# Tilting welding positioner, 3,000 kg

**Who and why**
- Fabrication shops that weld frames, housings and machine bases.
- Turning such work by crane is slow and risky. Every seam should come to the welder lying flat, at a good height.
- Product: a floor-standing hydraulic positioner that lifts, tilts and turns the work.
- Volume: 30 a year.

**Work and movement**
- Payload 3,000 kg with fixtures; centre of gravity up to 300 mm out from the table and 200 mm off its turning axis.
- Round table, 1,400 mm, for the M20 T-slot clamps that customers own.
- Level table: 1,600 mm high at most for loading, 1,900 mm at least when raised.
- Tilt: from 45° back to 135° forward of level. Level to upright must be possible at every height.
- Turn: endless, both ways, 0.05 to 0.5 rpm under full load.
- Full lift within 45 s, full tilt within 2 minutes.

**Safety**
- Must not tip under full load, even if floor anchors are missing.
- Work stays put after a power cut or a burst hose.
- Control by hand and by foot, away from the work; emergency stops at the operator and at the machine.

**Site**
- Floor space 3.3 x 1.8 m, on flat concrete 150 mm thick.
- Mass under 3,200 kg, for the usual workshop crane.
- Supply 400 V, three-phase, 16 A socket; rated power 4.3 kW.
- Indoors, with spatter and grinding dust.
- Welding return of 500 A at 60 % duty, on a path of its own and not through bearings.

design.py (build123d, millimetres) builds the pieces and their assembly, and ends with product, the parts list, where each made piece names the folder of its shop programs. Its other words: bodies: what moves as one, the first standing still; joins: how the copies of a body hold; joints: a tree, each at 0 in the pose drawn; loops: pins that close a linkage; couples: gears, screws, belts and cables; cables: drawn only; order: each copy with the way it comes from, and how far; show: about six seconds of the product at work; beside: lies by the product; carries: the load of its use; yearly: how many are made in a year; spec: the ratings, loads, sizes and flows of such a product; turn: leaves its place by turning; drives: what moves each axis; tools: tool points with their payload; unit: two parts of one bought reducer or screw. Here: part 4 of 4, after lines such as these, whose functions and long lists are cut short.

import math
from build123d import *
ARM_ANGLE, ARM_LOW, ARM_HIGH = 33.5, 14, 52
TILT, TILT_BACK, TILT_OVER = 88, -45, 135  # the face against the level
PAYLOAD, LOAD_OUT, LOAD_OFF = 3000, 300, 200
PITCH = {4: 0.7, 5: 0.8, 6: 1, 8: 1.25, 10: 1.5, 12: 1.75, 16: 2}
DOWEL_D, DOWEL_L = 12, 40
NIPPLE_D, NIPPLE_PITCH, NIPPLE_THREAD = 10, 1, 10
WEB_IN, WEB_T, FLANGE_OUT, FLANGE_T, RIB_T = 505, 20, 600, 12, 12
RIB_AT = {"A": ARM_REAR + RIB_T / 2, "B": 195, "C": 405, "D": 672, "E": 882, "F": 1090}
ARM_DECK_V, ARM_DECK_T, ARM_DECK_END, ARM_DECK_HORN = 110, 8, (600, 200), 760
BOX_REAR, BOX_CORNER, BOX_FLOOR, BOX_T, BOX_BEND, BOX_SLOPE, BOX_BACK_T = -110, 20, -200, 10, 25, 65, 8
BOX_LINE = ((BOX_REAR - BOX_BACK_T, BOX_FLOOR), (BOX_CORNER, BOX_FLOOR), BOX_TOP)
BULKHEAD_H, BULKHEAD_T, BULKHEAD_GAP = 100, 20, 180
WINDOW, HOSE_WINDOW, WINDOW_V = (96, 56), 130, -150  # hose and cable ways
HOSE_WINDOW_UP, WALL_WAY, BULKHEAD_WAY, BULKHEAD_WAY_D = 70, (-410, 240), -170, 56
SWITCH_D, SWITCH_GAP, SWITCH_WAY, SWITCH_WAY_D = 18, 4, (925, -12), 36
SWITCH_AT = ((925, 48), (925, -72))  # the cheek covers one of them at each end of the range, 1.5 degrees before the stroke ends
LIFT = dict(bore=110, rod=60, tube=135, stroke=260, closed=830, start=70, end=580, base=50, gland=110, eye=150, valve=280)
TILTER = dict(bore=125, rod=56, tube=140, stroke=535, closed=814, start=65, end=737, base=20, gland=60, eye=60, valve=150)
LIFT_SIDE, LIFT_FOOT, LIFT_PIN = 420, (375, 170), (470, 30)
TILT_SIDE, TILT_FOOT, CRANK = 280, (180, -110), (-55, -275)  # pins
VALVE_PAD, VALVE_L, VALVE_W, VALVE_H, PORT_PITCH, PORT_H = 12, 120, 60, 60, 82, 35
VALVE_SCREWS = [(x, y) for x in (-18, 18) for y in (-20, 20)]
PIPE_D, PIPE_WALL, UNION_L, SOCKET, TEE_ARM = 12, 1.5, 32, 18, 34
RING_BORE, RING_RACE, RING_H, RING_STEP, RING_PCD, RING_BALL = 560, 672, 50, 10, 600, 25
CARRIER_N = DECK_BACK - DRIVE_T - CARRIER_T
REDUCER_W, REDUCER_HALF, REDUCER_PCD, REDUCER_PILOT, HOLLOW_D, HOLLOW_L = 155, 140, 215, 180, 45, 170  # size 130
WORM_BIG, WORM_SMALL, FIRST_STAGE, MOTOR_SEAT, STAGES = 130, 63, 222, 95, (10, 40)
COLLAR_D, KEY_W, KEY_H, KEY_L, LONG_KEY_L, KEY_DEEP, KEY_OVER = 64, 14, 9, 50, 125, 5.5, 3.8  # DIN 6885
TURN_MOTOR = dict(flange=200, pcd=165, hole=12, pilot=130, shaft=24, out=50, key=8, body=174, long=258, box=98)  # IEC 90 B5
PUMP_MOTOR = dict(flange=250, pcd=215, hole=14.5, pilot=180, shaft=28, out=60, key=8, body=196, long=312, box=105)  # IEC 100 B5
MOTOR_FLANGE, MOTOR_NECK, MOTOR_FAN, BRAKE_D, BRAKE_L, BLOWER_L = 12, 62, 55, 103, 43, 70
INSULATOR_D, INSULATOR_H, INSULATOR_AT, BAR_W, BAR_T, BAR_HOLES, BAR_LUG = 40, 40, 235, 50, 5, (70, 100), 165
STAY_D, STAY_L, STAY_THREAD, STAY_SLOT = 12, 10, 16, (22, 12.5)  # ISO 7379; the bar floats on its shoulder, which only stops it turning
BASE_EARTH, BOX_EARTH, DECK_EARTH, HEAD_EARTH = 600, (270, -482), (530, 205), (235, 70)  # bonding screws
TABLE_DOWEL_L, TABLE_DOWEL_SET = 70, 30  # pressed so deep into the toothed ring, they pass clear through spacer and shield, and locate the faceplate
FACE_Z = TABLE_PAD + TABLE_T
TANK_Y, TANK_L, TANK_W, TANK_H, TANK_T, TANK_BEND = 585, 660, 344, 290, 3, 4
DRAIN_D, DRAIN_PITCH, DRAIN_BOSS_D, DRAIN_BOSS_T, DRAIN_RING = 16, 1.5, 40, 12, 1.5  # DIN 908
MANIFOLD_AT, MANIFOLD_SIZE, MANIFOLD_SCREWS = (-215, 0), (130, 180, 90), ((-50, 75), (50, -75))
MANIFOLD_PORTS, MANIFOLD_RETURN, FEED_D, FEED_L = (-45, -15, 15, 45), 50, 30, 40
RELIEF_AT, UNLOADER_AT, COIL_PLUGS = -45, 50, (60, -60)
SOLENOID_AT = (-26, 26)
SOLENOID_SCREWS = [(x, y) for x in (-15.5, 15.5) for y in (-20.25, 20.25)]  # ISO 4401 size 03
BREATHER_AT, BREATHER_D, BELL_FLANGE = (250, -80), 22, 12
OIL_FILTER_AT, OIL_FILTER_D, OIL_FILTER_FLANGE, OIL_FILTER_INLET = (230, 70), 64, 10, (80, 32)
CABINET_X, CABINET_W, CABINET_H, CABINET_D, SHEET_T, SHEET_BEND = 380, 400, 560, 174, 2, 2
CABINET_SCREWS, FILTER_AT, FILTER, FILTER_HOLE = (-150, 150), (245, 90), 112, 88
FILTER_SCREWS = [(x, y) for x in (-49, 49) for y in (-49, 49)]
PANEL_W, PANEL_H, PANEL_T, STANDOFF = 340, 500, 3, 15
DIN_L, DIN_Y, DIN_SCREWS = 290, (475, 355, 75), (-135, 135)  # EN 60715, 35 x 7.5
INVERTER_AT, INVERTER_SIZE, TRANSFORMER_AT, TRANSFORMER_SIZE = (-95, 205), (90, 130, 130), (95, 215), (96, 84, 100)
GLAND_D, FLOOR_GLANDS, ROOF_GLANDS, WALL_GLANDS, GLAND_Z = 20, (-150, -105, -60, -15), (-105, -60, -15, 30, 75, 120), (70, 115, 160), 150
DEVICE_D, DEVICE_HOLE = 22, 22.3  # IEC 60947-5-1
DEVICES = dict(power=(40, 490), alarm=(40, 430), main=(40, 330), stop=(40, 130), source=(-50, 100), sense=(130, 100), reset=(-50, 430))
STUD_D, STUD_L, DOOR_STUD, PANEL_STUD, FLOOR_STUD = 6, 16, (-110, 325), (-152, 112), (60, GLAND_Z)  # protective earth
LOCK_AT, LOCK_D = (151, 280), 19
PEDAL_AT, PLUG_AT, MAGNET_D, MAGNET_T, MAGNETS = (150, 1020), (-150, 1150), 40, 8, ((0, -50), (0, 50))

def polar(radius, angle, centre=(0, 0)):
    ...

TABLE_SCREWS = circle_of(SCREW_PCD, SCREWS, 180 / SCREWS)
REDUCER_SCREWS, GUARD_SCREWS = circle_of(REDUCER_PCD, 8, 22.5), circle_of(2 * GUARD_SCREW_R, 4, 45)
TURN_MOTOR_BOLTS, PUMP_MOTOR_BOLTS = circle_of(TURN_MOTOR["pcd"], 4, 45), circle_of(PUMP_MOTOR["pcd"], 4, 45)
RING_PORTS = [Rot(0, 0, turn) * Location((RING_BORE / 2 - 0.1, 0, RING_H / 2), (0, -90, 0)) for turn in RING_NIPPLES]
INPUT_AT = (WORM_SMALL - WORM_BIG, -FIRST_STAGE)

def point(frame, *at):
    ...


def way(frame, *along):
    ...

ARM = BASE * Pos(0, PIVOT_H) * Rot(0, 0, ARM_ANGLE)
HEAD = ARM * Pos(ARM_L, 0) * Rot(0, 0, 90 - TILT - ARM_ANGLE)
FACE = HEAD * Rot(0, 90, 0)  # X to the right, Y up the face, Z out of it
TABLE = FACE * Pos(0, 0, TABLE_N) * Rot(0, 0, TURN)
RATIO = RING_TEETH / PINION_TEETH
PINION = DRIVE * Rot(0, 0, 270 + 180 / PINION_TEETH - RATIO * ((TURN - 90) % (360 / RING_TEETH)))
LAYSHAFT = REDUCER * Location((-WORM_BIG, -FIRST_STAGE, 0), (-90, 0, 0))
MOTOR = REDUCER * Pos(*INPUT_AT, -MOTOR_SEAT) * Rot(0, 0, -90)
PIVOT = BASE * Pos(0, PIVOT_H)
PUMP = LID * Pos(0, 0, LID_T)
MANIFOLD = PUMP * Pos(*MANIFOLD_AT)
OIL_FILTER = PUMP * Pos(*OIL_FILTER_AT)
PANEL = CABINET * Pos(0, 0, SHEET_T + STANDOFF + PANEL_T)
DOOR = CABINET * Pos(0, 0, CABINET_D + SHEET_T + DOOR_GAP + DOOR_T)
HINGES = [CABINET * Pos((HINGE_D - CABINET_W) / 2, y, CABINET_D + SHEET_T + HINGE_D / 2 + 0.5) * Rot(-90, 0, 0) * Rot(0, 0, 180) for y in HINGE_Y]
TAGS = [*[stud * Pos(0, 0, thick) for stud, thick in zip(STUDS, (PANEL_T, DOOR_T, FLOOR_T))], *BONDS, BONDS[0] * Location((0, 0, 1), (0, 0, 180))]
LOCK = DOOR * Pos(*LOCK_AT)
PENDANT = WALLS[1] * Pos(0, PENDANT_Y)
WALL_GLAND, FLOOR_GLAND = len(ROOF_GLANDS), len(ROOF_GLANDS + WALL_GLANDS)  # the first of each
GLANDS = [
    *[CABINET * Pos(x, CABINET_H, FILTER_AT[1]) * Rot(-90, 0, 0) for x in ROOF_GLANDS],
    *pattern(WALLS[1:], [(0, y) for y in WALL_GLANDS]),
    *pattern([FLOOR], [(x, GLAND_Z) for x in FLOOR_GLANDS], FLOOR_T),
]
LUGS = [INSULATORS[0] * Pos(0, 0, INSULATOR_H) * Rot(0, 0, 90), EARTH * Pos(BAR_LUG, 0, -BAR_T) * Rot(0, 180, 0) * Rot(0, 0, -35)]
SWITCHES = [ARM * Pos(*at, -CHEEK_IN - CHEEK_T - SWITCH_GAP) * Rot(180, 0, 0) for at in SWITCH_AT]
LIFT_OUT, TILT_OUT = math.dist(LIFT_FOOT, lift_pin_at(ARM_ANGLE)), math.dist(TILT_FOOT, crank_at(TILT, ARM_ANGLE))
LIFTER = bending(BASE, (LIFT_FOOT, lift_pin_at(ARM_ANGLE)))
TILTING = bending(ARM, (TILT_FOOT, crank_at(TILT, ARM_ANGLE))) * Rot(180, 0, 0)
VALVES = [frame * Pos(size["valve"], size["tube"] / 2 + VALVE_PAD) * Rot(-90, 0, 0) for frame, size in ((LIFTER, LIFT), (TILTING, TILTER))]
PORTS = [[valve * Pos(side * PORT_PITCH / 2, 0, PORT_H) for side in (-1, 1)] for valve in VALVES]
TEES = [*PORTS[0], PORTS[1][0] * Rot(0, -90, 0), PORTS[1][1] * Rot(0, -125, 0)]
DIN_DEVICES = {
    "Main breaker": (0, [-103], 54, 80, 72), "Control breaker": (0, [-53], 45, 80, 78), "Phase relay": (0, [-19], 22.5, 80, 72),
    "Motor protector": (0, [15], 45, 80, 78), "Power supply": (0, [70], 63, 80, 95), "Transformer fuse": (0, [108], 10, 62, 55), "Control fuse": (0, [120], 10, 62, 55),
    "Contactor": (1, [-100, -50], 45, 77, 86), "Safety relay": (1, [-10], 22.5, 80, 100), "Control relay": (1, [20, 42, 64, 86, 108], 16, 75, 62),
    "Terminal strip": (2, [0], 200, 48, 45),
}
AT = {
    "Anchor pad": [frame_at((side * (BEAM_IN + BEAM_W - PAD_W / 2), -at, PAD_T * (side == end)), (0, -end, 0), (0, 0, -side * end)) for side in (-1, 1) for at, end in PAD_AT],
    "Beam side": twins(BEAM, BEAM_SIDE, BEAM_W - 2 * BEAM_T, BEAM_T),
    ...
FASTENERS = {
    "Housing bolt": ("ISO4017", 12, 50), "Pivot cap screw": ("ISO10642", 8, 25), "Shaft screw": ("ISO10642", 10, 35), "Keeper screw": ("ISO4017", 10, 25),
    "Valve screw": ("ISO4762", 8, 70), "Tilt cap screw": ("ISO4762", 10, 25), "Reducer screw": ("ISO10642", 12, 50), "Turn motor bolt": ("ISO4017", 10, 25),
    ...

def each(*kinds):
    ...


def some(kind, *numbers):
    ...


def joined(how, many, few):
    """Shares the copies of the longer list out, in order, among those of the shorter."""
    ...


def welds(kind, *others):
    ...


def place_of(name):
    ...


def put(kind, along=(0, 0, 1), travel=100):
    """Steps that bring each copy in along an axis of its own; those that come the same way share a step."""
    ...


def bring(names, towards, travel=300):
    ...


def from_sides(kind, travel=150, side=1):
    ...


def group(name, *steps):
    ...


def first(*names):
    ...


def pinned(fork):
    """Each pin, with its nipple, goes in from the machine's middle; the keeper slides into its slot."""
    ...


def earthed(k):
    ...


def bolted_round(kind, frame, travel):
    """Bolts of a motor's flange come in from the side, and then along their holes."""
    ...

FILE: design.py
def through_door(kind, along, travel):
    return [{"put": [name], "path": [list(Vector(way(place_of(name), *along)) * travel), [CABINET_D, 0, 0]]} for name in (each(kind) if isinstance(kind, str) else kind)]


def piping(name, k, pipe):
    return group(name, first(f"Holding valve-{2 * k + 1}"), put(some(pipe, 1, 2), (0, 0, -1), 30), bring(some("Tee", 2 * k + 1, 2 * k + 2), way(VALVES[k], 0, 1, 0), 30),
                 put(some(pipe, 3, 4), travel=30), bring([f"Holding valve-{2 * k + 2}"], way(VALVES[k], 0, 1, 0), 30)) + bring([f"@{name}"], way(VALVES[k], 0, 0, 1), 25) + put(each("Valve screw")[8 * k:8 * k + 8], travel=75)


def thread(size, start, end, pitch=0, male=False):
    return {"male": male, "d": size, "pitch": pitch or PITCH[size], "from": list(start), "to": list(end)}


def threads(size, places, start, end):
    return [thread(size, (*at, start), (*at, end)) for at in places]


def bought(name, grams, finish, material="steel", held=()):
    return {"bought": name, "grams": grams, "finish": finish, "material": material, **({"threads": list(held)} if held else {})}


def pad_threads(size):
    top = size["tube"] / 2 + VALVE_PAD
    return [thread(8, (size["valve"] + x, top, z), (size["valve"] + x, top - 14, z)) for x, z in VALVE_SCREWS]


def run(*stretches):
    """A cable's way: (body, frame, points) for each stretch. It passes a point midway between the directions from the last point and to the next; of two close points, one only aims it."""
    spots = [(body, Vector(point(frame, *at))) for body, frame, *points in stretches for at in points]
    unit = [(b[1] - a[1]).normalized() for a, b in zip(spots, spots[1:])]
    through = [[body, list(at), list((unit[max(k - 1, 0)] + unit[min(k, len(unit) - 1)]).normalized())] for k, (body, at) in enumerate(spots)]
    for k in reversed(range(len(unit))):
        if (spots[k + 1][1] - spots[k][1]).length < AIM + 1:
            through[k:k + 2] = [[*through[k + (k == len(unit) - 1)][:2], list(unit[k])]]
    return through


def cable(diameter, *stretches, finish="black rubber"):
    return {"d": diameter, "finish": finish, "through": run(*stretches)}


BLUE, NAVY, PALE, GOLD = "#0f4a8a paint", "#101a3c paint", "#b9c2cc paint", "yellow zinc"
S235, S355, ALLOY = "mild steel S235", "structural steel S355", "alloy steel 42CrMo4"
MADE = [
    (S235, BLUE, ["Anchor pad", "Beam side", "Beam top", "Beam bottom", "Beam cap", "Lashing eye", "Pedestal side", "Pedestal front", "Pedestal back", "Keeper"]),
    (S355, BLUE, ["Front beam", "Middle beam", "Rear beam", "Tie beam", "Tank rail", "Cabinet rail", "Base lug", "Pedestal top", "Right pedestal top", "Housing foot", "Right housing foot", "Pivot housing", "Pivot cap", "Shaft cap"]),
    (S355, BLUE, ["Left web", "Right web", "Top flange", "Bottom flange", "Nose flange", *(f"Rib {letter}" for letter in RIB_AT), "Boss rib", "Lifting eye"]),
    (S355, BLUE, ["Arm deck", "Belly plate", "Box back", "Diaphragm", "Bulkhead", "Lift lug", "Tilt lug", "Pivot boss", "Tip boss"]),
    (S355, BLUE, ["Head deck", "Ring seat", "Cheek", "Head sill", "Head rib", "Crank ear", "Head boss", "Drive plate"]),
    (S235, BLUE, ["Guard band", "Guard hood", "Guard cover", "Guard foot", "Hood cover", "Hood foot", "Table rim"]),
    (S355, "zinc steel", ["Tilt cap", "End plate"]),
    (S355, "blackened steel", ["Bearing carrier", "Spacer ring"]),
    ("hardened shaft steel", "steel", ["Pivot shaft"]),
    (ALLOY, "steel", ["Foot pin", "Cylinder pin", "Tilt pin", "Pinion shaft", "Pinion"]),
    (ALLOY, "blackened steel", ["Seat washer"]),
    ("phosphor bronze", "bronze", ["Pivot bush", "Tilt bush"]),
    (S235, "zinc steel", ["Lift pipe"]), (S235, "blackened steel", ["Tilt pipe", "Pressure pipe"]),
    ("steel DC01", "blackened steel", ["Housing shim", "Spatter shield"]),
    ("brass C360", "brass", ["Earth spindle"]), ("copper", "copper", ["Earth bar"]), ("aluminium 5052-H32", "aluminium", ["Rating plate"]),
    (S235, NAVY, ["Tank shell", "Tank end", "Tank skid", "Tank frame", "Tank lid", "Drain boss"]), ("rubber NBR", "black rubber", ["Tank gasket"]),
    ("steel DC01", PALE, ["Cabinet shell", "Cabinet roof", "Door frame", "Door"]), (S235, PALE, ["Cabinet floor"]), ("galvanised steel DX51D", "zinc steel", ["Mounting panel"]),
    ("cast steel", GOLD, ["Faceplate"]),
]
LIFT_RAM = "hydraulic cylinder 110/60 x 260, bushed eyes for 50 mm pins, the rod's eye adjustable, valve pad, 160 bar"
TILT_RAM = "hydraulic cylinder 125/56 x 535, cushioned at both ends, bushed eyes for 50 mm pins, the rod's eye adjustable, valve pad, 160 bar"
GEARBOX = "double worm gear reducer 063/130, 400:1, 1650 N m, hollow shaft 45, IEC 90 B5 input"
TURNER = "IEC brake motor 90S B5, 1.1 kW, 1420 rpm, 230/400 V 2.6 A, spring brake 8 N m 24 V, forced cooling 24 V"
PUMPER = "IEC induction motor 100L B5, 3 kW, 1430 rpm, 400 V 6.6 A"
BEDDING = "steel-filled epoxy casting resin for bearing seats, 160 MPa in compression"
GEAR_PUMP = "gear pump 7 cm3, 10 L/min, 200 bar, with bell housing 250, coupling and suction strainer"
SLEWER = "four-point ball slewing ring bearing 672, outer gear module 6, 140 teeth, lip seals"
BALLS, BULLET, CAM_LOCK = "ball bearing 6211-2RS, 55 x 100 x 21", "weld-on bullet hinge 12 x 60", "cam lock 19 x 14, cranked cam"
ON_DOOR = [thread(DEVICE_D, (0, 0, 0), (0, 0, -14), 1.5, True)]
BEHIND_DOOR = [thread(DEVICE_D, (0, 0, 0), (0, 0, -14), 1.5)]
GREY, BLACK = "light grey plastic", "black plastic"
BOUGHT = {
    **{name: {"bought": f"{standard} M{size}x{length}"} for name, (standard, size, length) in FASTENERS.items()},
    "Housing washer": {"bought": "ISO7089 M12"}, "Lid washer": {"bought": "ISO7089 M8"}, "Gasket stop": {"bought": "ISO7089 M8"}, "Drive washer": {"bought": "ISO7089 M16"}, "Lock washer": {"bought": "ISO7089 M4"},
    "Dowel": {"bought": f"ISO2338 {DOWEL_D}x{DOWEL_L}"}, "Table dowel": {"bought": f"ISO2338 {DOWEL_D}x{TABLE_DOWEL_L}"},
    "Grease nipple": bought("grease nipple M10x1, DIN 71412 A, straight", 6, "zinc steel", held=[thread(NIPPLE_D, (0, 0, -5.5), (0, 0, 0), NIPPLE_PITCH, True)]),
    "Lift barrel": bought(LIFT_RAM, 41000, BLUE, held=pad_threads(LIFT)), "Lift rod": bought(LIFT_RAM, 23000, "chrome", "steel, hard chromed"),
    "Tilt barrel": bought(TILT_RAM, 30000, BLUE, held=pad_threads(TILTER)), "Tilt rod": bought(TILT_RAM, 22500, "chrome", "steel, hard chromed"),
    "Holding valve": bought("double counterbalance valve, flanged, 40 L/min, set to 180 bar, pilot ratio 4.5, unions ISO 8434 12L", 3300, BLUE),
    "Tee": bought("cutting ring tee ISO 8434 12L with hose end DN8", 230, "zinc steel"),
    "Limit switch": bought("inductive limit switch M18x1, 8 mm, 24 V DC, normally closed", 60, "nickel", "brass", [thread(SWITCH_D, (0, 0, 0), (0, 0, 60), 1, True)]),
    "Switch nut": bought("thin nut M18x1", 6, "nickel", "brass", [thread(SWITCH_D, (0, 0, 0), (0, 0, 4), 1)]),
    "Reducer case": bought(GEARBOX, 39000, "grey paint", "cast iron", threads(12, REDUCER_SCREWS, REDUCER_W / 2, REDUCER_W / 2 - 24) + threads(10, [(INPUT_AT[0] + x, INPUT_AT[1] + y) for x, y in TURN_MOTOR_BOLTS], -MOTOR_SEAT, 14 - MOTOR_SEAT)),
    "Reducer wheel": bought(GEARBOX, 11000, "bronze", "bronze"), "Reducer layshaft": bought(GEARBOX, 6000, "steel"), "Reducer worm": bought(GEARBOX, 700, "steel"),
    "Turn motor stator": bought(TURNER, 9000, "grey paint", "aluminium"), "Turn motor rotor": bought(TURNER, 3100, "steel"),
    "Turn motor brake": bought(TURNER, 1500, "blackened steel"), "Turn motor cowl": bought(TURNER, 1900, "black paint"),
    "Pump motor stator": bought(PUMPER, 15000, NAVY, "aluminium"), "Pump motor rotor": bought(PUMPER, 5400, "steel"), "Pump motor cowl": bought(PUMPER, 630, "black paint"),
    "Reducer key": bought(f"parallel key DIN 6885 A 14x9x{LONG_KEY_L}", 120, "steel", "steel C45"), "Pinion key": bought(f"parallel key DIN 6885 A 14x9x{KEY_L}", 46, "steel", "steel C45"),
    "Window liner": bought("cable bush, oval 96 x 56, for 10 mm plate", 20, "black rubber", "rubber NBR"), "Web liner": bought("cable bush 36, for 20 mm plate", 11, "black rubber", "rubber NBR"),
    "Bulkhead liner": bought("cable bush 56 with tie collar, for 20 mm plate", 30, "black rubber", "rubber NBR"),
    "Drain plug": bought("screw plug DIN908 M16x1.5, steel, hexagon socket 8", 22, "zinc steel", held=[thread(DRAIN_D, (0, 0, -2.25), (0, 0, -12), DRAIN_PITCH, True)]),
    "Drain ring": bought("sealing ring DIN 7603 A 16x20x1.5, copper", 1.5, "copper", "copper"),
    "Door seal": bought("self-adhesive soft PU foam strip 6 x 3, skinned, 12 kPa at a quarter's squeeze", 3, "black rubber", "foam"),
    "Ring bed": bought(BEDDING, 530, "dark grey plastic", "resin"), "Table bed": bought(BEDDING, 140, "dark grey plastic", "resin"),
    "Bearing inner ring": bought(BALLS, 270, "steel"), "Bearing outer ring": bought(BALLS, 340, "steel"),
    "Circlip": bought("bore circlip DIN 472 100 x 3, groove 103.5 x 3.15", 43, "blackened spring steel", "spring steel"),
    "Slewing ring inner": bought(SLEWER, 42000, "steel", held=[thread(NIPPLE_D, point(port, 0, 0, 0), point(port, 0, 0, -NIPPLE_THREAD), NIPPLE_PITCH) for port in RING_PORTS]),
    "Slewing ring outer": bought(SLEWER, 70000, "steel", held=threads(16, TABLE_SCREWS, RING_H, 0)),
    "Earth coupling": bought("rotary welding earth coupling 800 A, sprung contacts, bore 40", 2200, "brass", "brass", threads(10, [(x, 0) for x in BAR_HOLES], 0, 16)),
    "Insulator": bought("standoff insulator 40, M10 stud and M10 insert", 110, "red plastic", "bakelite", [thread(10, (0, 0, 0), (0, 0, -15), male=True), thread(10, (0, 0, INSULATOR_H), (0, 0, INSULATOR_H - 22))]),
    "Cable lug": bought("tubular cable lug 95 mm2, M10", 50, "tin", "copper"),
    "Stay screw": bought("shoulder screw ISO 7379 12 x 10, M10", 34, "blackened steel", held=[thread(10, (0, 0, 0), (0, 0, -STAY_THREAD), male=True)]), "Terminal nut": {"bought": "ISO4032 M10"},
    "Pump": bought(GEAR_PUMP, 5300, "aluminium", "aluminium"), "Pump shaft": bought(GEAR_PUMP, 1200, "steel"),
    "Manifold": bought("manifold ISO 4401-03, two stations, with check valve, relief valve 160 bar, unloading valve 24 V DC 18 W and four throttles", 6500, "aluminium", "aluminium",
                       threads(5, [(at + x, y) for at in SOLENOID_AT for x, y in SOLENOID_SCREWS], MANIFOLD_SIZE[2], MANIFOLD_SIZE[2] - 14) + [thread(13.2, (0, MANIFOLD_SIZE[1] / 2, MANIFOLD_SIZE[2] / 2), (0, MANIFOLD_SIZE[1] / 2 - 14, MANIFOLD_SIZE[2] / 2), 1.337)]),
    "Solenoid valve": bought("solenoid directional valve 4/3, ISO 4401-03, soft shift, spring centred with P shut and A, B to tank, 24 V DC 30 W", 1950, "black paint", "cast iron"),
    "Pressure gauge": bought("pressure gauge 63, 250 bar, G1/4 at the back", 210, "stainless steel", held=[thread(13.2, (0, 0, 0), (0, 0, -12), 1.337, True)]),
    "Breather": bought("filler breather M22x1.5 with dipstick", 90, BLACK, "pa6", [thread(BREATHER_D, (0, 0, 0), (0, 0, -12), 1.5, True)]),
    "Return filter": bought("tank-top return filter G1/2, 10 um, 40 L/min, bypass 1.7 bar", 750, "aluminium", "aluminium"),

    **{name: bought("hexagon standoff M6x15, tapped through", 7, "zinc steel", held=[thread(6, (0, 0, 0), (0, 0, STANDOFF))]) for name in ("Standoff", "Peg")},
    "DIN rail": bought("top-hat rail EN 60715 35x7.5, 290 long", 95, "zinc steel"),
    "Main breaker": bought("circuit breaker 3-pole C16, 400 V, rail clip", 350, "white plastic", "pa6"),
    "Control breaker": bought("transformer protection switch 3-pole, 0.63 to 1 A, 400 V, rail clip", 280, GREY, "pa6"),
    "Phase relay": bought("phase sequence relay 400 V, rail clip", 110, GREY, "pa6"),
    "Motor protector": bought("motor protection switch 5.5 to 8 A, rail clip", 300, GREY, "pa6"),
    "Power supply": bought("power supply 230 V to 24 V DC 7.5 A, rail clip", 750, "aluminium", "aluminium"),
    "Transformer fuse": bought("fuse terminal with fuse 5 x 20 T1.25 A 250 V, rail clip", 20, GREY, "pa6"),
    "Control fuse": bought("fuse terminal with fuse 5 x 20 T6.3 A, for 24 V, rail clip", 20, GREY, "pa6"),
    "Contactor": bought("contactor 3-pole 12 A, coil 24 V DC, rail clip", 480, GREY, "pa6"),
    "Safety relay": bought("emergency stop relay, two channels, 24 V DC, rail clip", 190, "yellow plastic", "pa6"),
    "Control relay": bought("relay 2 changeover 8 A, coil 24 V DC, on a socket with rail clip", 70, "orange plastic", "pa6"),
    "Terminal strip": bought("terminal strip, 32 ways 4 mm2, with earth terminals, rail clip", 380, GREY, "pa6"),
    "Inverter": bought("frequency inverter 400 V, 1.1 kW, 3.1 A, vector control, 5 to 50 Hz", 1100, BLACK, "pc"),
    "Transformer": bought("control transformer 400/230 V 250 VA", 3700, "black paint"),
    "Grille": bought("filter grille 112 with mat", 60, GREY, "abs"),
    "Filter fan": bought("filter fan 24 V 3 W, 112", 160, BLACK, "abs", threads(4, FILTER_SCREWS, 0, -25)),
    "Outlet filter": bought("outlet filter frame 112", 60, BLACK, "abs", threads(4, FILTER_SCREWS, 0, -12)),
    "Cable gland": bought("cable gland M20 x 1.5, cable 6 to 12 mm", 11, GREY, "pa6", [thread(GLAND_D, (0, 0, 0), (0, 0, -10), 1.5, True)]),
    "Gland nut": bought("gland locknut M20 x 1.5", 2, GREY, "pa6", [thread(GLAND_D, (0, 0, 0), (0, 0, 5), 1.5)]),
    "Hinge pin": bought(BULLET, 32, PALE, S235), "Hinge cup": bought(BULLET, 22, PALE, S235),
    "Power lamp": bought("signal lamp 22 mm, LED 24 V, white", 12, "white plastic", "pc", ON_DOOR),
    "Alarm lamp": bought("signal lamp 22 mm, LED 24 V, red", 12, "red plastic", "pc", ON_DOOR),
    "Main switch handle": bought("main switch handle 64 x 64, lockable, 22 mm", 60, "red plastic", "pa6", ON_DOOR),
    "Emergency stop": bought("emergency stop button 22 mm, 40 mm head, twist release", 30, "red plastic", "pa6", ON_DOOR),
    "Reset button": bought("push button head 22 mm, momentary, blue", 20, "blue plastic", "pa6", ON_DOOR),
    "Selector": bought("panel selector switch 22 mm, 2 positions", 20, BLACK, "pa6", ON_DOOR),
    "Main switch": bought("load-break switch 3-pole 25 A 400 V", 150, BLACK, "pa6", BEHIND_DOOR),
    "Contact block": bought("contact and lamp block with collar, 22 mm", 30, GREY, "pa6", BEHIND_DOOR),
    "Lock barrel": bought(CAM_LOCK, 20, "chrome", "zinc", [thread(LOCK_D, (0, 0, 0), (0, 0, -14), 1, True)]),
    "Lock plug": bought(CAM_LOCK, 12, "chrome", "zinc", [thread(4, (0, 0, -16), (0, 0, -6))]),
    "Lock nut": bought("lock nut M19x1", 4, "zinc steel", held=[thread(LOCK_D, (0, 0, 0), (0, 0, 4), 1)]), "Lock cam": bought("lock cam 28, cranked", 10, "zinc steel"),
    "Pendant": bought("control pendant 24 V: emergency stop, lamp, hold-to-run lift and tilt, speed dial, left, stop, right", 900, "yellow plastic", "abs"),
    "Earth stud": {"bought": f"STUD M{STUD_D}x{STUD_L}"}, "Earth nut": {"bought": f"ISO4032 M{STUD_D}"}, "Earth tag": bought("tubular cable lug 6 mm2, M6", 2, "tin", "copper"),
    "Magnet": {"bought": f"MAGNET {MAGNET_D}x{MAGNET_T}"},
    "Foot switch": bought("double foot switch, momentary, 10 A 250 V", 360, "yellow paint"),
    "Mains plug": bought("plug IEC 60309 16 A 400 V, 3P + N + E", 200, "red plastic", "pa6"),
}
PIECES = {name: {"folder": name.lower().replace(" ", "_"), "material": material, "finish": finish} for material, finish, names in MADE for name in names} | BOUGHT
PIECES["Housing bolt"]["finish"], PIECES["Pivot cap screw"]["finish"], PIECES["Shaft screw"]["finish"] = "zinc steel", BLUE, BLUE
PIECES["Faceplate"]["inside"] = "#2a2024 paint"  # slots and pockets are primed dark

WEBS, RIBS = ["Left web-1", "Right web-1"], [f"Rib {letter}" for letter in RIB_AT]
PEDESTAL_TOPS, HOUSING_FEET = each("Pedestal top", "Right pedestal top"), each("Housing foot", "Right housing foot")
INNER_SIDES = some("Beam side", 1, 3)
DOOR_FITTINGS = ["Power lamp", "Alarm lamp", "Main switch handle", "Emergency stop", "Reset button", "Selector"]
LINERS = ["Window liner", "Bulkhead liner", "Web liner"]
# The two cylinders of an axis are piped together and move alike: each pair is one body of barrels and one of rods
BODIES = {
    "base": ["Beam bottom-1"],
    "arm": [*WEBS, *each("Top flange", "Bottom flange", "Nose flange", *RIBS, "Boss rib", "Lifting eye", "Arm deck", "Belly plate", "Box back", "Diaphragm", "Bulkhead", "Lift lug", "Tilt lug"),
            *each("Pivot boss", "Pivot bush", "Tip boss", "Tilt pin", "Tilt cap", "Tilt cap screw", "Limit switch", "Switch nut", *LINERS), *some("Earth tag", 5, 6), *some("Earth screw", 2, 3),
            *each("Cylinder pin")[:4], *each("Keeper")[2:6], *each("Keeper screw")[4:12], *some("Grease nipple", 3, 4, 5, 6, 11, 12)],
    "head": [*each("Head deck", "Ring seat", "Ring bed", "Cheek", "Head sill", "Head rib", "Crank ear", "Head boss", "Tilt bush", "Bearing carrier", "Bearing outer ring", "Circlip", "Reducer screw", "Reducer case"),
             *each("Turn motor stator", "Turn motor brake", "Turn motor cowl", "Turn motor bolt", "Slewing ring inner", "Ring screw", "Guard band", "Guard hood", "Guard cover", "Guard foot", "Hood cover", "Hood foot", "Guard screw"),
             *each("Earth coupling", "Earth bar", "Bar bolt", "Stay screw", "Terminal nut"), "Insulator-2", "Cable lug-2", "Terminal bolt-2", *each("Dowel")[4:], *each("Drive plate", "Drive washer", "Drive bolt"), "Earth tag-7", "Earth screw-4",
             *each("Cylinder pin")[4:], *each("Keeper")[6:], *each("Keeper screw")[12:], *some("Grease nipple", 7, 8, 13, 14, 15)],
    "table": each("Faceplate", "Table rim", "Table screw", "Seat washer", "Table dowel", "Spacer ring", "Spatter shield", "Table bed", "Slewing ring outer", "Earth spindle", "Spindle screw") + ["End plate-3", "End screw-3"],
    "pinion": each("Pinion", "Pinion shaft", "Reducer key", "Pinion key", "Bearing inner ring", "Reducer wheel") + some("End plate", 1, 2) + some("End screw", 1, 2),
    "layshaft": each("Reducer layshaft"),
    "rotor": each("Turn motor rotor", "Reducer worm"),
    "pump": each("Pump motor rotor", "Pump shaft"),
    "lift barrels": [*each("Lift barrel", "Lift pipe"), *some("Holding valve", 1, 2), *some("Tee", 1, 2), *each("Valve screw")[:8]],
    "lift rods": each("Lift rod"),
    "tilt barrels": [*each("Tilt barrel", "Tilt pipe"), *some("Holding valve", 3, 4), *some("Tee", 3, 4), *each("Valve screw")[8:]],
    "tilt rods": each("Tilt rod"),
    "door": each("Door", "Door screw", "Hinge cup", *DOOR_FITTINGS, "Main switch", "Contact block", "Lock barrel", "Lock nut") + ["Earth stud-2", "Earth tag-2", "Earth nut-2"],
    "lock": each("Lock plug", "Lock cam", "Lock washer", "Lock screw"),
}
# All welds are MAG: fillets with a leg of 0.7 x the thinner plate (FOOT_WELD on the housings), corner welds and bevelled butts. Their beads are left off
JOINS = [
    *welds("Beam bottom", "Anchor pad", "Beam side", "Beam cap"), *welds("Beam top", "Beam side", "Beam cap"),
    *welds("Beam side", "Beam cap", some("Beam cap", 2, 1, 4, 3)),
    *welds(INNER_SIDES, "Front beam", "Middle beam", "Rear beam", "Lashing eye"), *welds("Tie beam", "Middle beam", "Rear beam"),
    *welds("Rear beam", "Tank rail", "Cabinet rail"), *welds("Base lug", "Front beam", "Middle beam"),
    *welds("Pedestal side", "Beam top", "Pedestal front", "Pedestal back", PEDESTAL_TOPS), *welds("Beam top", "Pedestal front", "Pedestal back"),
    *welds(PEDESTAL_TOPS, "Pedestal front", "Pedestal back"), *welds(HOUSING_FEET, "Pivot housing"),
    *welds(WEBS, "Top flange", "Bottom flange", "Nose flange", *RIBS, "Boss rib", "Lifting eye", "Pivot boss", "Tip boss", "Arm deck", "Belly plate", "Box back", ["Bulkhead-1"], ["Bulkhead-2"]),
    *welds("Top flange", "Nose flange", *RIBS, "Boss rib", "Lifting eye"), *welds("Bottom flange", "Nose flange", *RIBS),
    *welds("Belly plate", "Box back", "Diaphragm", "Tilt lug", "Arm deck"), *welds("Box back", "Diaphragm", "Arm deck"),
    *welds("Arm deck", "Bulkhead", "Lift lug"), *welds("Lift lug", ["Bulkhead-1"], ["Bulkhead-2"]),
    *welds("Head deck", "Ring seat", "Cheek", "Head sill", "Head rib", "Crank ear"), *welds("Cheek", "Head boss", "Head sill", ["Head rib-1"], ["Head rib-2"]), *welds("Crank ear", ["Head rib-1"]),
    *welds("Guard band", "Guard cover", some("Guard foot", 2, 3, 4, 1)), *welds("Guard hood", "Hood cover", "Hood foot"), *welds("Faceplate", "Table rim"),
    *welds("Tank shell", "Tank end", "Tank skid", "Tank frame", "Drain boss"), *welds("Tank frame", "Tank end"),
    *welds("Cabinet shell", "Cabinet floor", "Cabinet roof"), *welds("Door frame", "Cabinet shell", "Cabinet floor", "Cabinet roof", "Hinge pin"), *welds("Door", "Hinge cup"),
    *joined("press", "Pivot bush", "Pivot boss"), *joined("press", "Tilt bush", "Head boss"),
    *joined("press", each("Dowel")[:4], PEDESTAL_TOPS), *joined("press", some("Dowel", 5, 6), "Ring seat"), *joined("press", some("Dowel", 7, 8), "Head deck"), *joined("press", "Table dowel", "Slewing ring outer"),
    *joined("press", "Bearing inner ring", "Pinion shaft"), *joined("snap", "Circlip", "Bearing carrier"),
    *joined("crimp", "Lift pipe", some("Holding valve", 1, 2)), *joined("crimp", "Lift pipe", some("Tee", 1, 2, 1, 2)),  # cutting rings, drawn tight by their nuts
    *joined("crimp", "Tilt pipe", some("Holding valve", 3, 4)), *joined("crimp", "Tilt pipe", some("Tee", 3, 4, 3, 4)), *joined("crimp", "Pressure pipe", each("Pump", "Manifold")),
    *[join for name, (rail, *_) in DIN_DEVICES.items() for join in joined("clamp", name, [f"DIN rail-{rail + 1}"])],
    *joined("press", "Earth stud", ["Mounting panel-1", "Door-1", "Cabinet floor-1"]),  # self-clinching
    *joined("glue", "Window liner", ["Box back-1", "Belly plate-1"]), *joined("glue", "Bulkhead liner", "Bulkhead"), *joined("glue", "Web liner", "Right web"), *joined("glue", "Door seal", "Door frame"),
    *joined("glue", "Ring bed", "Ring seat"), *joined("glue", "Table bed", "Faceplate"),
    *joined("glue", "Rating plate", ["Pedestal side-2"]), *joined("glue", "Magnet", "Pendant"), *joined("magnet", "Magnet", "Cabinet shell"),
]

ABOVE, BELOW, FRONT, REAR, RIGHT, LEFT = (0, 0, 1), (0, 0, -1), (0, -1, 0), (0, 1, 0), (1, 0, 0), (-1, 0, 0)
AHEAD, ASTERN, ARM_UP, ARM_DOWN = way(ARM, 1, 0, 0), way(ARM, -1, 0, 0), way(ARM, 0, 1, 0), way(ARM, 0, -1, 0)
OUT, BEHIND = way(FACE, 0, 0, 1), way(FACE, 0, 0, -1)
ORDER = [
    *first(*each("Anchor pad")), *bring("Beam bottom", ABOVE), *bring("Beam side", ABOVE), *bring("Beam top", ABOVE), *put("Beam cap", (0, -1, 0)),
    *bring(each("Front beam", "Middle beam", "Rear beam"), ABOVE), *bring(each("Tie beam", "Base lug"), ABOVE), *bring(each("Tank rail", "Cabinet rail"), REAR), *put("Lashing eye", (1, 0, 0)),
    *bring("Pedestal side", ABOVE), *bring("Pedestal front", FRONT), *bring("Pedestal back", REAR), *bring(PEDESTAL_TOPS, ABOVE),
    *put("Rating plate"), *put(["Insulator-1"]), *put(["Cable lug-1"]), *put(["Terminal bolt-1"]), *put(["Earth tag-4"]), *put(["Earth tag-8"]), *put(["Earth screw-1"]),
    *[step for k in (1, 2) for step in bring([f"Lift barrel-{k}", f"Lift rod-{k}"], ABOVE)], *pinned(0), *piping("lift piping", 0, "Lift pipe"),
    *group("arm",
           first("Belly plate-1"), bring("Diaphragm", ARM_UP, 400), bring("Box back", ASTERN), put("Tilt lug", (0, 1, 0)), bring("Arm deck", ARM_UP),
           bring("Lift lug", ARM_DOWN, 60), bring(["Bulkhead-1"], ARM_DOWN, 40), bring(["Bulkhead-2"], AHEAD), from_sides(WEBS), from_sides("Pivot boss", 200), from_sides("Tip boss"),
           bring("Top flange", ARM_UP), bring("Bottom flange", ARM_DOWN), bring("Nose flange", AHEAD), *[from_sides(name) for name in (*RIBS, "Boss rib", "Lifting eye")],
           put("Pivot bush", travel=120), *[put(name, travel=25) for name in LINERS], put(some("Earth tag", 5, 6)), put(some("Earth screw", 2, 3)), put("Limit switch", travel=70), put("Switch nut", travel=50),
           *[bring([f"Tilt barrel-{k}", f"Tilt rod-{k}"], way(TILTING, 1, 0, 0)) for k in (1, 2)], pinned(2), piping("tilt piping", 1, "Tilt pipe"),
           # Both housings are slid along the shaft to within 0.5 of the bushes' flanges, so the shaft itself lines them up
           bring("Pivot shaft", LEFT, 1550),
           *[group(name, first(foot), bring([housing], ABOVE)) + bring([f"@{name}"], side, 100)
             for name, foot, housing, side in zip(("left housing", "right housing"), HOUSING_FEET, each("Pivot housing"), (LEFT, RIGHT))]),
    # They are shimmed until the shaft turns by hand, bolted, and only then reamed and dowelled
    *bring("Housing shim", ABOVE), *bring(["@arm"], ABOVE, 600), *put("Housing washer", travel=20), *put("Housing bolt", travel=55), *put(each("Dowel")[:4], travel=45),
    *put("Pivot cap"), *put("Shaft cap"), *put("Pivot cap screw"), *put("Shaft screw"), *pinned(1),
    *group("head",
           first("Head deck-1"), bring("Ring seat", OUT), bring(each("Head rib", "Head sill"), BEHIND), bring("Crank ear", BEHIND), bring("Cheek", BEHIND), from_sides("Head boss", 100, -1),
           put("Tilt bush"), put(["Earth tag-7"]), put(["Earth screw-4"]), put(some("Dowel", 5, 6)), [{"put": each("Ring bed"), "in_place": "poured"}],
           bring(each("Slewing ring inner", "Slewing ring outer"), OUT), put("Ring screw"),
           group("guard", first("Guard cover-1"), bring(["Guard band-1"], BEHIND), bring(["Guard band-2"], BEHIND), put("Guard foot", (1, 0, 0))),
           bring(["@guard"], OUT), put(each("Guard screw")[:4])),
    *bring(["@head"], OUT, 700), *put("Tilt pin", travel=200), *put("Tilt cap"), *put("Tilt cap screw"), *pinned(3),
    *group("drive",
           first(*each("Reducer case", "Reducer wheel", "Reducer layshaft", "Reducer worm")),
           bring(each("Turn motor stator", "Turn motor rotor", "Turn motor brake", "Turn motor cowl"), BEHIND), bolted_round("Turn motor bolt", MOTOR, 27),
           bring("Bearing carrier", OUT), bring("Drive plate", OUT),
           group("pinion shaft", first("Pinion shaft-1"), bring(each("Bearing inner ring", "Bearing outer ring"), OUT), put("Reducer key", travel=20), put("Pinion key", travel=20)), bring(["@pinion shaft"], OUT),
           # The shaft centres the carrier on the reducer before their screws go in
           put("Reducer screw"), put("Circlip"), put("Pinion"), put(some("End plate", 1, 2)), put(some("End screw", 1, 2))),
    # The mesh lies open while it is set with a feeler gauge; then the plate is dowelled
    *bring(["@drive"], BEHIND, 130), *put("Drive washer"), *put("Drive bolt"), *bring(some("Dowel", 7, 8), BEHIND, 45),
    *group("hood", first("Hood cover-1"), bring("Guard hood", BEHIND), put("Hood foot", (1, 0, 0))), *bring(["@hood"], way(FACE, 0, 1, 0), 200), *put(each("Guard screw")[4:]),
    *put(each("Grease nipple")[8:], travel=20), *put("Table dowel"), *put("Spacer ring"), *put("Spatter shield"), {"put": each("Table bed"), "in_place": "poured"},
    *group("table", first("Faceplate-1"), bring("Table rim", BEHIND), put("Earth spindle"), put("Spindle screw")), *bring(["@table"], OUT), *put("Seat washer", travel=30), *put("Table screw"),
    *put(["Insulator-2"], travel=30),
    *group("rotary earth", first("Earth coupling-1"), bring("Earth bar", BEHIND, 30), put("Bar bolt", travel=30), put(["Cable lug-2"], travel=20), put(["Terminal bolt-2"], travel=30), put("Terminal nut", travel=20)),
    *bring(["@rotary earth"], BEHIND, 100), *put(["End plate-3"], travel=30), *put(["End screw-3"], travel=40), *put("Stay screw", travel=40),
    *group("tank", first("Tank shell-1"), from_sides("Tank end"), bring("Tank skid", BELOW), bring("Tank frame", ABOVE), put("Drain boss"), put("Drain ring"), put("Drain plug")), *bring(["@tank"], ABOVE), *put("Skid bolt", travel=30),
    # The lid is built up and piped on the bench, where both unions lie open
    *group("lid", first("Tank lid-1"), bring(each("Pump", "Pump shaft"), ABOVE, 350), bring("Pressure pipe", LEFT, 30), put("Manifold"), put("Manifold screw"),
           bring(each("Pump motor stator", "Pump motor rotor", "Pump motor cowl"), ABOVE), bolted_round("Pump bolt", PUMP, 41),
           put("Solenoid valve"), put("Solenoid screw"), put("Pressure gauge"), put("Return filter", travel=280), put("Filter screw", travel=30), put("Breather", travel=220)),
    *put("Tank gasket"), *put("Gasket stop"), *bring(["@lid"], ABOVE, 350), *put("Lid washer"), *put("Lid bolt"),
    *group("cabinet",
           first("Cabinet shell-1"), bring("Cabinet floor", BELOW), bring("Cabinet roof", ABOVE), put("Door frame"), bring("Hinge pin", RIGHT),
           put("Door seal"), earthed(3), put("Standoff", travel=200), put("Peg"), put(each("Wall screw")[:4]),
           [{"put": ["Wall screw-5"], "path": [[0, -40, 0], [0, 0, -40], [CABINET_D, 0, 0]]}], put("Cable gland"), through_door("Gland nut", (0, 0, 1), 28)),
    *bring(["@cabinet"], ABOVE), *put("Cabinet screw", travel=20),
    *group("panel",
           first("Mounting panel-1"), earthed(1), put("DIN rail"), put("Inverter"), put("Transformer"), put("Unit screw", travel=12),
           *[put([name], (1, 0, 0), 330) for kind in DIN_DEVICES for name in each(kind)]),
    *bring(["@panel"], RIGHT), *put("Panel screw", travel=200), *through_door("Filter fan", (0, 0, -1), 26), *through_door("Outlet filter", (0, 0, -1), 26), *put("Grille", travel=20), *put("Grille screw", travel=25),
    *group("door", first("Door-1"), put("Hinge cup", (1, 0, 0)), earthed(2), *[put(name) for name in DOOR_FITTINGS], put("Main switch", (0, 0, -1)), put("Contact block", (0, 0, -1)),
           bring(each("Lock barrel", "Lock plug"), RIGHT), put("Lock nut"), put("Lock cam", (0, 0, -1)), put("Lock washer"), put("Lock screw")),
    {"put": ["@door"], "path": [[0, 0, 20], [0, -6.5, 0], [100, 0, 0]]}, *put("Door screw", travel=20),
    *group("pendant", first("Pendant-1"), put("Magnet", (0, 0, -1))), *bring(["@pendant"], REAR), *put("Foot switch"), *bring("Mains plug", ABOVE),
]

WORLD, AIM = Location(), 6


def hose(port, *stretches):
    """DN8 hose from a port of the manifold, over the tank's front."""
    x, y, z = MANIFOLD_PORTS[port], -MANIFOLD_SIZE[1] / 2, MANIFOLD_SIZE[2] / 2
    return cable(15, ("base", MANIFOLD, (x, y - 45, z), (x, y - 75, z), (x, y - 160, z - 50)), *stretches)


def lift_hose(k):
    x = MANIFOLD_AT[0] + MANIFOLD_PORTS[k]
    return hose(k, ("base", WORLD, (x, 290, 400), (x, 170, 275 + 20 * k), (x / 2, 0, 265 + 60 * k)), ("lift barrels", TEES[k], (0, 0, 2 * TEE_ARM + AIM), (0, 0, 2 * TEE_ARM)))


def tilt_hose(k, *bow):
    x, z = MANIFOLD_AT[0] + MANIFOLD_PORTS[2 + k], HOSE_WINDOW + 15 - 30 * k
    window = polar(HOSE_WINDOW_UP, BOX_SLOPE, BOX_LINE[1])
    return hose(2 + k, ("base", WORLD, (x, 290, 460), (x + 10, 210, 435)),
                ("arm", ARM, (BOX_REAR - 90, WINDOW_V - 10, z), (BOX_REAR, WINDOW_V, z), (window[0] - 40, window[1] + 3, z), (window[0] + 5, window[1] - 2, z - 2), *bow),
                ("tilt barrels", TEES[2 + k], (0, 0, 2 * TEE_ARM + AIM), (0, 0, 2 * TEE_ARM)))


def through_arm(across, up):
    """From the loop behind the arm, through the cross box and both bulkheads; the offsets keep the cables apart."""
    z, way_z, way_v = WALL_WAY[0] + across, BULKHEAD_WAY + across / 2.2, ARM_DECK_V - BULKHEAD_H / 2 + up
    window, half = polar(WALL_WAY[1], BOX_SLOPE, BOX_LINE[1]), BULKHEAD_GAP / 2 + BULKHEAD_T
    return ("arm", ARM, (BOX_REAR - 80, WINDOW_V - 10, z), (BOX_REAR, WINDOW_V, z), (0, -110, z), (60, -35, z), (window[0] + 5, window[1] - 2, z), (215, way_v - 10, z + 50),
            (LIFT_PIN[0] - half - 80, way_v, way_z - 50), (LIFT_PIN[0] - half, way_v, way_z), (LIFT_PIN[0] - half + AIM, way_v, way_z), (LIFT_PIN[0], way_v, way_z), (LIFT_PIN[0] + half, way_v, way_z))


def gland(k):
    return ("base", GLANDS[k], (0, 0, -12), (0, 0, AIM - 12), (0, 0, 27), (0, 0, 27 + AIM))


def tag(body, k):
    return (body, TAGS[k], (22 + AIM, 0, 3), (22, 0, 3))


def from_tag(body, k):
    return (body, TAGS[k], (22, 0, 3), (22 + AIM, 0, 3))


def motor_gland(size):
    return [(size["box"] / 2 + out, size["body"] / 2 + 23, -MOTOR_NECK - size["box"] / 2) for out in (65, 22)]


def terminal(name, end, shift=0, k=0):
    """Into the top (1) or bottom (-1) of a device on the panel."""
    if name in DIN_DEVICES:
        rail, places, _, high, _ = DIN_DEVICES[name]
        x, y = places[k], DIN_Y[rail]
    else:
        (x, y), (_, high, _) = (INVERTER_AT, INVERTER_SIZE) if name == "Inverter" else (TRANSFORMER_AT, TRANSFORMER_SIZE)
    return [(x + shift, y + end * (high / 2 + out), 22) for out in (AIM, 0)]


def wire(start, end, *between, diameter=3, finish="black plastic"):
    return cable(diameter, ("base", PANEL, *reversed(start), *between, *end), finish=finish)


def leaving(start, *between):
    return ("base", PANEL, *reversed(start), *between)


def on_door(name, end, high=40):
    x, y = DEVICES[name]
    return [(x, y + end * (high / 2 + out), -25) for out in (AIM, 0)]


def switch_lead(k):
    (u, v), across = SWITCH_AT[k], -WEB_IN - WEB_T
    hole = SWITCH_WAY[1] + math.copysign(5, v)
    return cable(6, leaving(terminal("Terminal strip", -1, -75 + 20 * k), (-90 + 35 * k, 30, 80)), gland(FLOOR_GLAND + 1 + k),
                 ("base", WORLD, (552 + 16 * k, 440 + 30 * k, 236), (540 + 10 * k, 300, 232), (440 + 10 * k, 130, 270), (432 + 10 * k, 110, 450)), through_arm(-22 - 10 * k, 10 - 16 * k),
                 ("arm", ARM, (625, 50 - 10 * k, -230), (680, 20 - 10 * k, -440), (760, hole, 12 - WEB_IN), (u - 25, hole, 14 - WEB_IN), (u, hole, -WEB_IN - 12), (u, hole, across - 25), (u, (hole + v) / 2, across - 62)),
                 ("arm", SWITCHES[k], (0, 0, 66 + AIM), (0, 0, 66)))


def coil_lead(k, start, *end):
    """Up the panel's side, out through the roof and round behind the pump's motor."""
    x = ROOF_GLANDS[1 + k]
    return cable(6, leaving(start, (135 + 9 * k, 422 - 3 * k, 92 - 10 * k), (145 + 8 * k, 485, 100 - 9 * k), (138 + 4 * k, 524 - k, 102 - 8 * k), *[(x + 35, 526, 96 - 6 * k)] * (k < 3)), gland(1 + k),
                 ("base", WORLD, (425, TANK_Y + x + 15, 965 - 8 * k), (250, 700 + 12 * k, 915 - 6 * k), (-80, 715 + 12 * k, 850 - 6 * k)), *end)


def valve_lead(k):
    """One for each of the four coils."""
    y = COIL_PLUGS[k // 2]
    over = [(0, 68, 135)] if y > 0 else [(0, 45, 190), (0, y + 12, 145)]
    return coil_lead(3 - k, terminal("Control relay", 1, -3, 4 - k), ("base", SOLENOIDS[k % 2], *over, (0, y, 90), (0, y, 76)))


def unloader_lead():
    x, z = -MANIFOLD_SIZE[0] / 2 - 33, MANIFOLD_SIZE[2] / 2 + 47
    return coil_lead(4, terminal("Control relay", 1, 4, 4), ("base", MANIFOLD, (-60, 135, 230), (x, UNLOADER_AT + 10, z + 65), (x, UNLOADER_AT, z + 14), (x, UNLOADER_AT, z)))


def return_hose():
    y, z, (out, up) = MANIFOLD_SIZE[1] / 2 + 45, MANIFOLD_SIZE[2] / 2, OIL_FILTER_INLET
    return cable(15, ("base", MANIFOLD, (MANIFOLD_RETURN, y, z), (MANIFOLD_RETURN, y + AIM, z), (MANIFOLD_RETURN + 60, y + 130, z)), ("base", OIL_FILTER, (-60, out + 115, up), (0, out + AIM, up), (0, out, up)))


# Supply rails:
#   400 V, 3 phases, 12 A: plug, terminals, main switch, main breaker.
#     Motor protector, contactor 1, pump motor (6.6 A). Contactor 2, inverter (3.1 A), turn motor (2.6 A).
#     Control breaker, set to 0.65 A: all three phases to the phase relay, and two of them to the transformer.
#   230 V, 1.1 A: transformer, its fuse (T1.25 A) and the power supply. The secondary's other end is earthed.
#   24 V DC, 7.5 A, of which 4.8 are used: the control fuse (T6.3 A) in the plus, and 0 V earthed, so a fault to earth blows the fuse and works no coil.
#     Phase relay, both emergency stops and the reset button into the safety relay, which feeds both contactors and the control relays.
#     Relay 1, worked by the inverter: the brake (0.9 A). Brake and motor blower (0.7 A) each have two cores of the turn motor's cable.
#     Relays 2 to 5: the four valve coils, each by a lead of its own (1.3 A; the pendant allows one at a time).
#     Their second contacts are bridged, and shut the unloading valve (0.75 A): the pump starts once, and idles between moves.
#     Each limit switch breaks one tilt relay. Pendant and foot switch work the relays and the inverter's inputs. Cabinet fan and lamps: 0.2 A.
#   Protective earth: from the terminals to the transformer's secondary, to 0 V, to studs on the panel, the door and the cabinet's floor, to the base,
#     from there across each pivot to arm and head, and in a core of each motor's cable.
#   Welding return, 500 A at 60 % duty: spindle, rotary coupling, bar, and 95 mm2 cable to the insulated terminal on the rear beam.
# Oil: strainer, pump, pressure pipe, check, relief and unloading valves, directional valves, throttles, hoses, tees, pipes, a counterbalance valve on each barrel,
#   and back to the tank through the return filter. The pump's bell, the manifold, the filter and their screws are bedded on the lid in flange sealant.
# The cables in the arm are tied to the collars of the bulkheads' bushes, and sag from there to the head, with slack for the whole tilt. Ties and spatter sleeves are left off
# The leads of pendant, foot switch and plug are 6 m long, and drawn short
CABLES = [
    lift_hose(0), lift_hose(1), tilt_hose(0, (130, -185, 90)), tilt_hose(1, (150, -140, 60)),
    return_hose(),
    cable(11, leaving(terminal("Terminal strip", -1, -95), (-125, 32, 80)), gland(FLOOR_GLAND), ("base", WORLD, (532, 390, 236), (525, 330, 230), (490, 240, 232), (420, 130, 280), (415, 110, 450)), through_arm(-5, 12),
          ("arm", ARM, (780, -60, -180), (870, -105, -190)), ("head", FACE, (110, 50, -170)), ("head", MOTOR, *motor_gland(TURN_MOTOR))),
    cable(18, ("base", LUGS[0], (52, 0, 9), (120, 0, 9)), ("base", WORLD, (-100, 250, 244), (220, 160, 248), (370, 110, 350), (388, 110, 480)), through_arm(22, -6),
          ("arm", ARM, (790, -120, -170), (900, -160, -130)), ("head", FACE, (120, -30, -130), (70, -62, -35)), ("head", LUGS[1], (52 + AIM, 0, 9), (52, 0, 9))),
    switch_lead(0), switch_lead(1), *[valve_lead(k) for k in range(4)], unloader_lead(),
    cable(10, leaving(terminal("Contactor", -1, 10), (-130, 295, 40), (-160, 370, 60), (-158, 470, 85), (-135, 515, 82)), gland(0), ("base", WORLD, (410, 475, 950), (280, 470, 860)),
          ("base", AT["Pump motor stator"][0], *motor_gland(PUMP_MOTOR))),
    cable(11, leaving(terminal("Terminal strip", -1, 70), (90, 22, 45), (140, 50, 68)), gland(WALL_GLAND), ("base", WORLD, (470, 890, 300), (440, 930, 90), (330, 1080, 16), (80, 1150, 12)), ("base", AT["Mains plug"][0], (0, 0, -60), (0, 0, 0))),
    cable(7, leaving(terminal("Terminal strip", 1, 90), (135, 132, 48)), gland(WALL_GLAND + 1), ("base", WORLD, (465, 870, 360), (440, 880, 90), (340, 880, 12), (200, 880, 7)), ("base", AT["Foot switch"][0], (0, -85, 7), (0, -60, 7))),
    cable(10, leaving(terminal("Terminal strip", 1, 70), (115, 150, 60)), gland(WALL_GLAND + 2), ("base", WORLD, (485, 900, 430), (520, 920, 330), (560, 900, 430)), ("base", PENDANT, (0, -165, 32), (0, -111.5, 28))),
    wire(terminal("Main breaker", -1, 18), terminal("Contactor", 1, k=1), diameter=4),
    wire(terminal("Main breaker", -1), terminal("Control breaker", -1), (-78, 416, 45), diameter=4),
    wire(terminal("Control breaker", 1, 12), terminal("Phase relay", 1), (-30, 532, 22), diameter=4),
    wire(terminal("Main breaker", -1, -18), terminal("Motor protector", -1, -12), (-103, 420, 60), (-15, 420, 60), diameter=4),
    wire(terminal("Motor protector", 1), terminal("Contactor", 1, -10), (-10, 535, 45), (-120, 532, 45), (-147, 470, 35), (-134, 418, 25), diameter=4),
    wire(terminal("Contactor", -1, k=1), terminal("Inverter", 1, 25), diameter=4),
    wire(terminal("Inverter", -1), terminal("Terminal strip", 1, -95), diameter=4),
    wire(terminal("Control breaker", 1, -12), terminal("Transformer", 1, 38), (-45, 536, 33), (0, 538, 33), (75, 538, 33), (120, 534, 33), (142, 480, 25), (140, 320, 22)),
    wire(terminal("Transformer", 1, 22), terminal("Transformer fuse", -1), (128, 310, 30), (128, 400, 16)),
    wire(terminal("Transformer fuse", 1), terminal("Power supply", 1, 22), (103, 526, 22)),
    wire(terminal("Transformer", 1, 8), terminal("Power supply", -1, 24), (124, 305, 44), (126, 395, 44)),
    wire(terminal("Power supply", 1, 5), terminal("Control fuse", 1), (95, 535, 16), (117, 528, 18)),
    wire(terminal("Control fuse", -1), terminal("Safety relay", 1, 5), (100, 424, 12), (15, 418, 12)),
    wire(terminal("Transformer", -1, -25), terminal("Terminal strip", 1, 55), diameter=4, finish="green plastic"),
    wire(terminal("Power supply", -1, -22), terminal("Terminal strip", 1, 45), (45, 412, 72), (40, 310, 74), (30, 200, 55), diameter=4, finish="green plastic"),
    wire(terminal("Phase relay", -1, -6), terminal("Safety relay", 1, -6)),
    wire(terminal("Safety relay", -1, -6), terminal("Contactor", -1, 16, 1), (-25, 299, 22)),
    wire(terminal("Safety relay", -1, 6), terminal("Control relay", -1), (8, 298, 22)),
    *[wire(terminal("Control relay", -1, k=k), terminal("Terminal strip", 1, 5 * k), (30 + 3 * k, 285, 22 + 4 * k), (8 * k, 200, 22)) for k in range(5)],
    wire(terminal("Contactor", 1, -16, 1), terminal("Contactor", 1, 12), (-77, 412, 22)),
    wire(terminal("Inverter", 1, 38), terminal("Control relay", -1, -5), (-30, 288, 36), (5, 290, 36)),
    wire(terminal("Inverter", -1, 30), terminal("Terminal strip", 1, -50)),
    wire(terminal("Power supply", -1), terminal("Terminal strip", 1, 35), (75, 412, 70), (70, 330, 80), (38, 285, 62), (35, 160, 40)),
    cable(3, leaving(terminal("Terminal strip", 1, -80), (-110, 122, 40), (-170, 150, 60)), ("base", AT["Filter fan"][0], (0, -FILTER / 2 - 10, -15), (0, -FILTER / 2, -15)), finish="black plastic"),
    cable(4, leaving(terminal("Terminal strip", 1, -88), (-104, 113, 16)), tag("base", 0), finish="green plastic"),
    cable(4, leaving(terminal("Terminal strip", 1, -70), (-105, 126, 70), (-165, 160, 135)), ("door", DOOR, (-160, 290, -14)), tag("door", 1), finish="green plastic"),
    cable(4, leaving(terminal("Terminal strip", -1, 40), (52, 16, 60)), tag("base", 2), finish="green plastic"),
    cable(6, leaving(terminal("Terminal strip", -1, -25), (-15, 30, 80)), gland(FLOOR_GLAND + 3), ("base", WORLD, (570, 540, 232), (BASE_EARTH, 430, 226)), tag("base", 3), finish="green plastic"),
    cable(5, from_tag("base", 7), ("base", WORLD, (580, 150, 235), (510, 20, 300), (482, -50, 480)), tag("arm", 4), finish="green plastic"),
    cable(5, from_tag("arm", 5), ("arm", ARM, (630, 118, -205), (780, 85, -205), (980, 60, -205)), ("head", FACE, (125, 65, -150), (145, 70, 40)), tag("head", 6), finish="green plastic"),
    cable(7, leaving(terminal("Terminal strip", 1, -60), (-90, 124, 70), (-152, 135, 125)), ("door", DOOR, (-152, 260, -18), (-90, 290, -14), (10, 270, -22), *on_door("main", -1, 60))),
    cable(7, ("door", DOOR, *reversed(on_door("main", 1, 60)), (10, 390, -22), (-100, 370, -14), (-152, 400, -18)), ("base", PANEL, (-160, 505, 120), (-135, 540, 55), *terminal("Main breaker", 1))),
    cable(6, leaving(terminal("Terminal strip", 1, -40), (-70, 118, 85), (-160, 110, 125)), ("door", DOOR, (-160, 40, -18), (-90, 45, -22), *on_door("source", -1))),
    *[cable(3, ("door", DOOR, *reversed(on_door(a, 1)), *between, *on_door(b, end)), finish="black plastic") for a, b, end, *between in (
        ("source", "stop", 1, (-10, 165, -25)), ("stop", "sense", 1, (90, 170, -25)), ("sense", "alarm", -1, (110, 370, -20), (60, 388, -25)), ("alarm", "power", -1), ("alarm", "reset", 1, (-5, 468, -25)))],
]

ACROSS = [-1, 0, 0]
LIFT_RANGE = [ARM_LOW - ARM_ANGLE, ARM_HIGH - ARM_ANGLE]
# The head swings 142 degrees against the arm: -45 from level is reached with the arm high, and 135 with it low
TILT_RANGE = [TILT_BACK + ARM_HIGH - TILT - ARM_ANGLE, TILT_OVER + ARM_LOW - TILT - ARM_ANGLE]


def hinge(name, on, moves, frame, axis=None, **more):
    return {"name": name, "type": "hinge", "on": on, "moves": moves, "at": point(frame, 0, 0, 0), "axis": axis or way(frame, 0, 0, 1), **more}


def ram(name, frame, size, out):
    # What holds it is the oil that the counterbalance valves shut in
    return {"name": f"{name} stroke", "type": "slide", "on": f"{name} barrels", "moves": f"{name} rods", "at": point(frame, out, 0, 0), "axis": way(frame, 1, 0, 0),
            "range": [size["closed"] - out, size["closed"] + size["stroke"] - out], "holds_by": [f"{name.title()} barrel-1", f"{name.title()} rod-1"]}


product = {
    "name": "Hydraulic lift, tilt and rotate welding positioner, 3,000 kg",
    "yearly": 30,
    "pieces": PIECES,
    "bodies": BODIES,
    "joins": JOINS,

    "joints": [
        hinge("lift", "base", "arm", PIVOT, range=LIFT_RANGE),
        hinge("tilt", "arm", "head", HEAD, list(RIGHT), range=TILT_RANGE),
        hinge("turn", "head", "table", TABLE),
        hinge("pinion", "head", "pinion", PINION * Pos(0, 0, CARRIER_N)),
        hinge("layshaft", "head", "layshaft", LAYSHAFT),
        hinge("rotor", "head", "rotor", MOTOR, holds_by=["Turn motor brake-1", "Turn motor rotor-1"]),
        hinge("pump", "base", "pump", PUMP),
        hinge("lift swing", "base", "lift barrels", LIFTER), ram("lift", LIFTER, LIFT, LIFT_OUT),
        hinge("tilt swing", "arm", "tilt barrels", TILTING), ram("tilt", TILTING, TILTER, TILT_OUT),
        hinge("door", "base", "door", HINGES[0], list(BELOW), range=[0, 100], after={"lock": 90}, holds_by="hand", lifts_off=True),
        hinge("lock", "door", "lock", LOCK, holds_by=["Lock cam-1", "Door frame-1"]),
    ],
    "loops": [
        {"between": ["lift rods", "arm"], "at": point(ARM, *LIFT_PIN, 0), "axis": ACROSS},
        {"between": ["tilt rods", "head"], "at": point(HEAD, *CRANK, 0), "axis": ACROSS},
    ],
    "couples": [
        {"follows": "pinion", "drive": "turn", "ratio": -RATIO, "between": ["Pinion-1", "Slewing ring outer-1"]},
        {"follows": "layshaft", "drive": "pinion", "ratio": STAGES[1], "between": ["Reducer layshaft-1", "Reducer wheel-1"], "unit": True},
        {"follows": "rotor", "drive": "layshaft", "ratio": STAGES[0], "between": ["Reducer worm-1", "Reducer layshaft-1"], "unit": True},
    ],
    # Lift and tilt: both cylinders at the weakest lever and 160 bar, less 5 % for their seals; the tilt is rated pulling, and peaks pushing.
    # The tilt's figures leave 2,900 and 3,600 N m for its pins. The rated load asks for 19,000, and at the stroke's very end there are still 21,000.
    # Turn: 7.4 N m x 2,800 x an efficiency of 0.36 at 5 Hz, and of 0.47 at 50 Hz. The rated load and the ring's friction ask for 6,320 N m.
    "drives": [
        {"joint": "lift", "by": ["Lift barrel-1", "Lift rod-1"], "rated": 87500, "peak": 87500, "speed": 1.35, "brake": True},
        {"joint": "tilt", "by": ["Tilt barrel-1", "Tilt rod-1"], "rated": 23700, "peak": 29700, "speed": 1.8, "brake": True},
        {"joint": "turn", "by": ["Turn motor stator-1", "Turn motor rotor-1"], "rated": 7400, "peak": 9700, "speed": 3, "brake": True},
    ],
    "tools": [{"on": "Faceplate-1", "at": point(TABLE, 0, LOAD_OFF, FACE_Z + LOAD_OUT), "payload_kg": PAYLOAD}],
    "carries": [{"on": ["Faceplate-1"], "newtons": round(9.81 * PAYLOAD)}],
    "beside": ["Foot switch-1", "Mains plug-1"],
    "cables": CABLES,
    "order": ORDER,
    "show": [
        {"move": {"lift": LIFT_RANGE[0], "tilt": ARM_LOW - TILT - ARM_ANGLE}, "seconds": 1.5},
        {"move": {"lift": LIFT_RANGE[1], "tilt": 45 + ARM_HIGH - TILT - ARM_ANGLE}, "seconds": 1.5},
        {"move": {"turn": 180}, "seconds": 1.5, "steady": True},
        {"move": {"lift": 0, "tilt": TILT_RANGE[1], "turn": 270}, "seconds": 1},
        {"move": {"tilt": 0, "turn": 360}, "seconds": 1},
    ],
    "spec": {
        "grams": 2550000, "volts": 400, "watts": 4300,
        "loads": [{"in": "Tank lid-1", "bar": 0.05}, {"in": "Lift pipe-1", "bar": 160}, {"in": "Tilt pipe-1", "bar": 160}, {"in": "Pressure pipe-1", "bar": 160}],  # the tank is vented
        "flows": [{"of": "oil", "bar": 160, "in": point(tee, 0, 0, 2 * TEE_ARM - 2), "out": point(port, 0, VALVE_W / 2 - side, 0), "bore": 6}
                  for tee, port, side in zip(TEES, PORTS[0] + PORTS[1], (LIFT_SIDE, LIFT_SIDE, TILT_SIDE, TILT_SIDE))],
    },
}
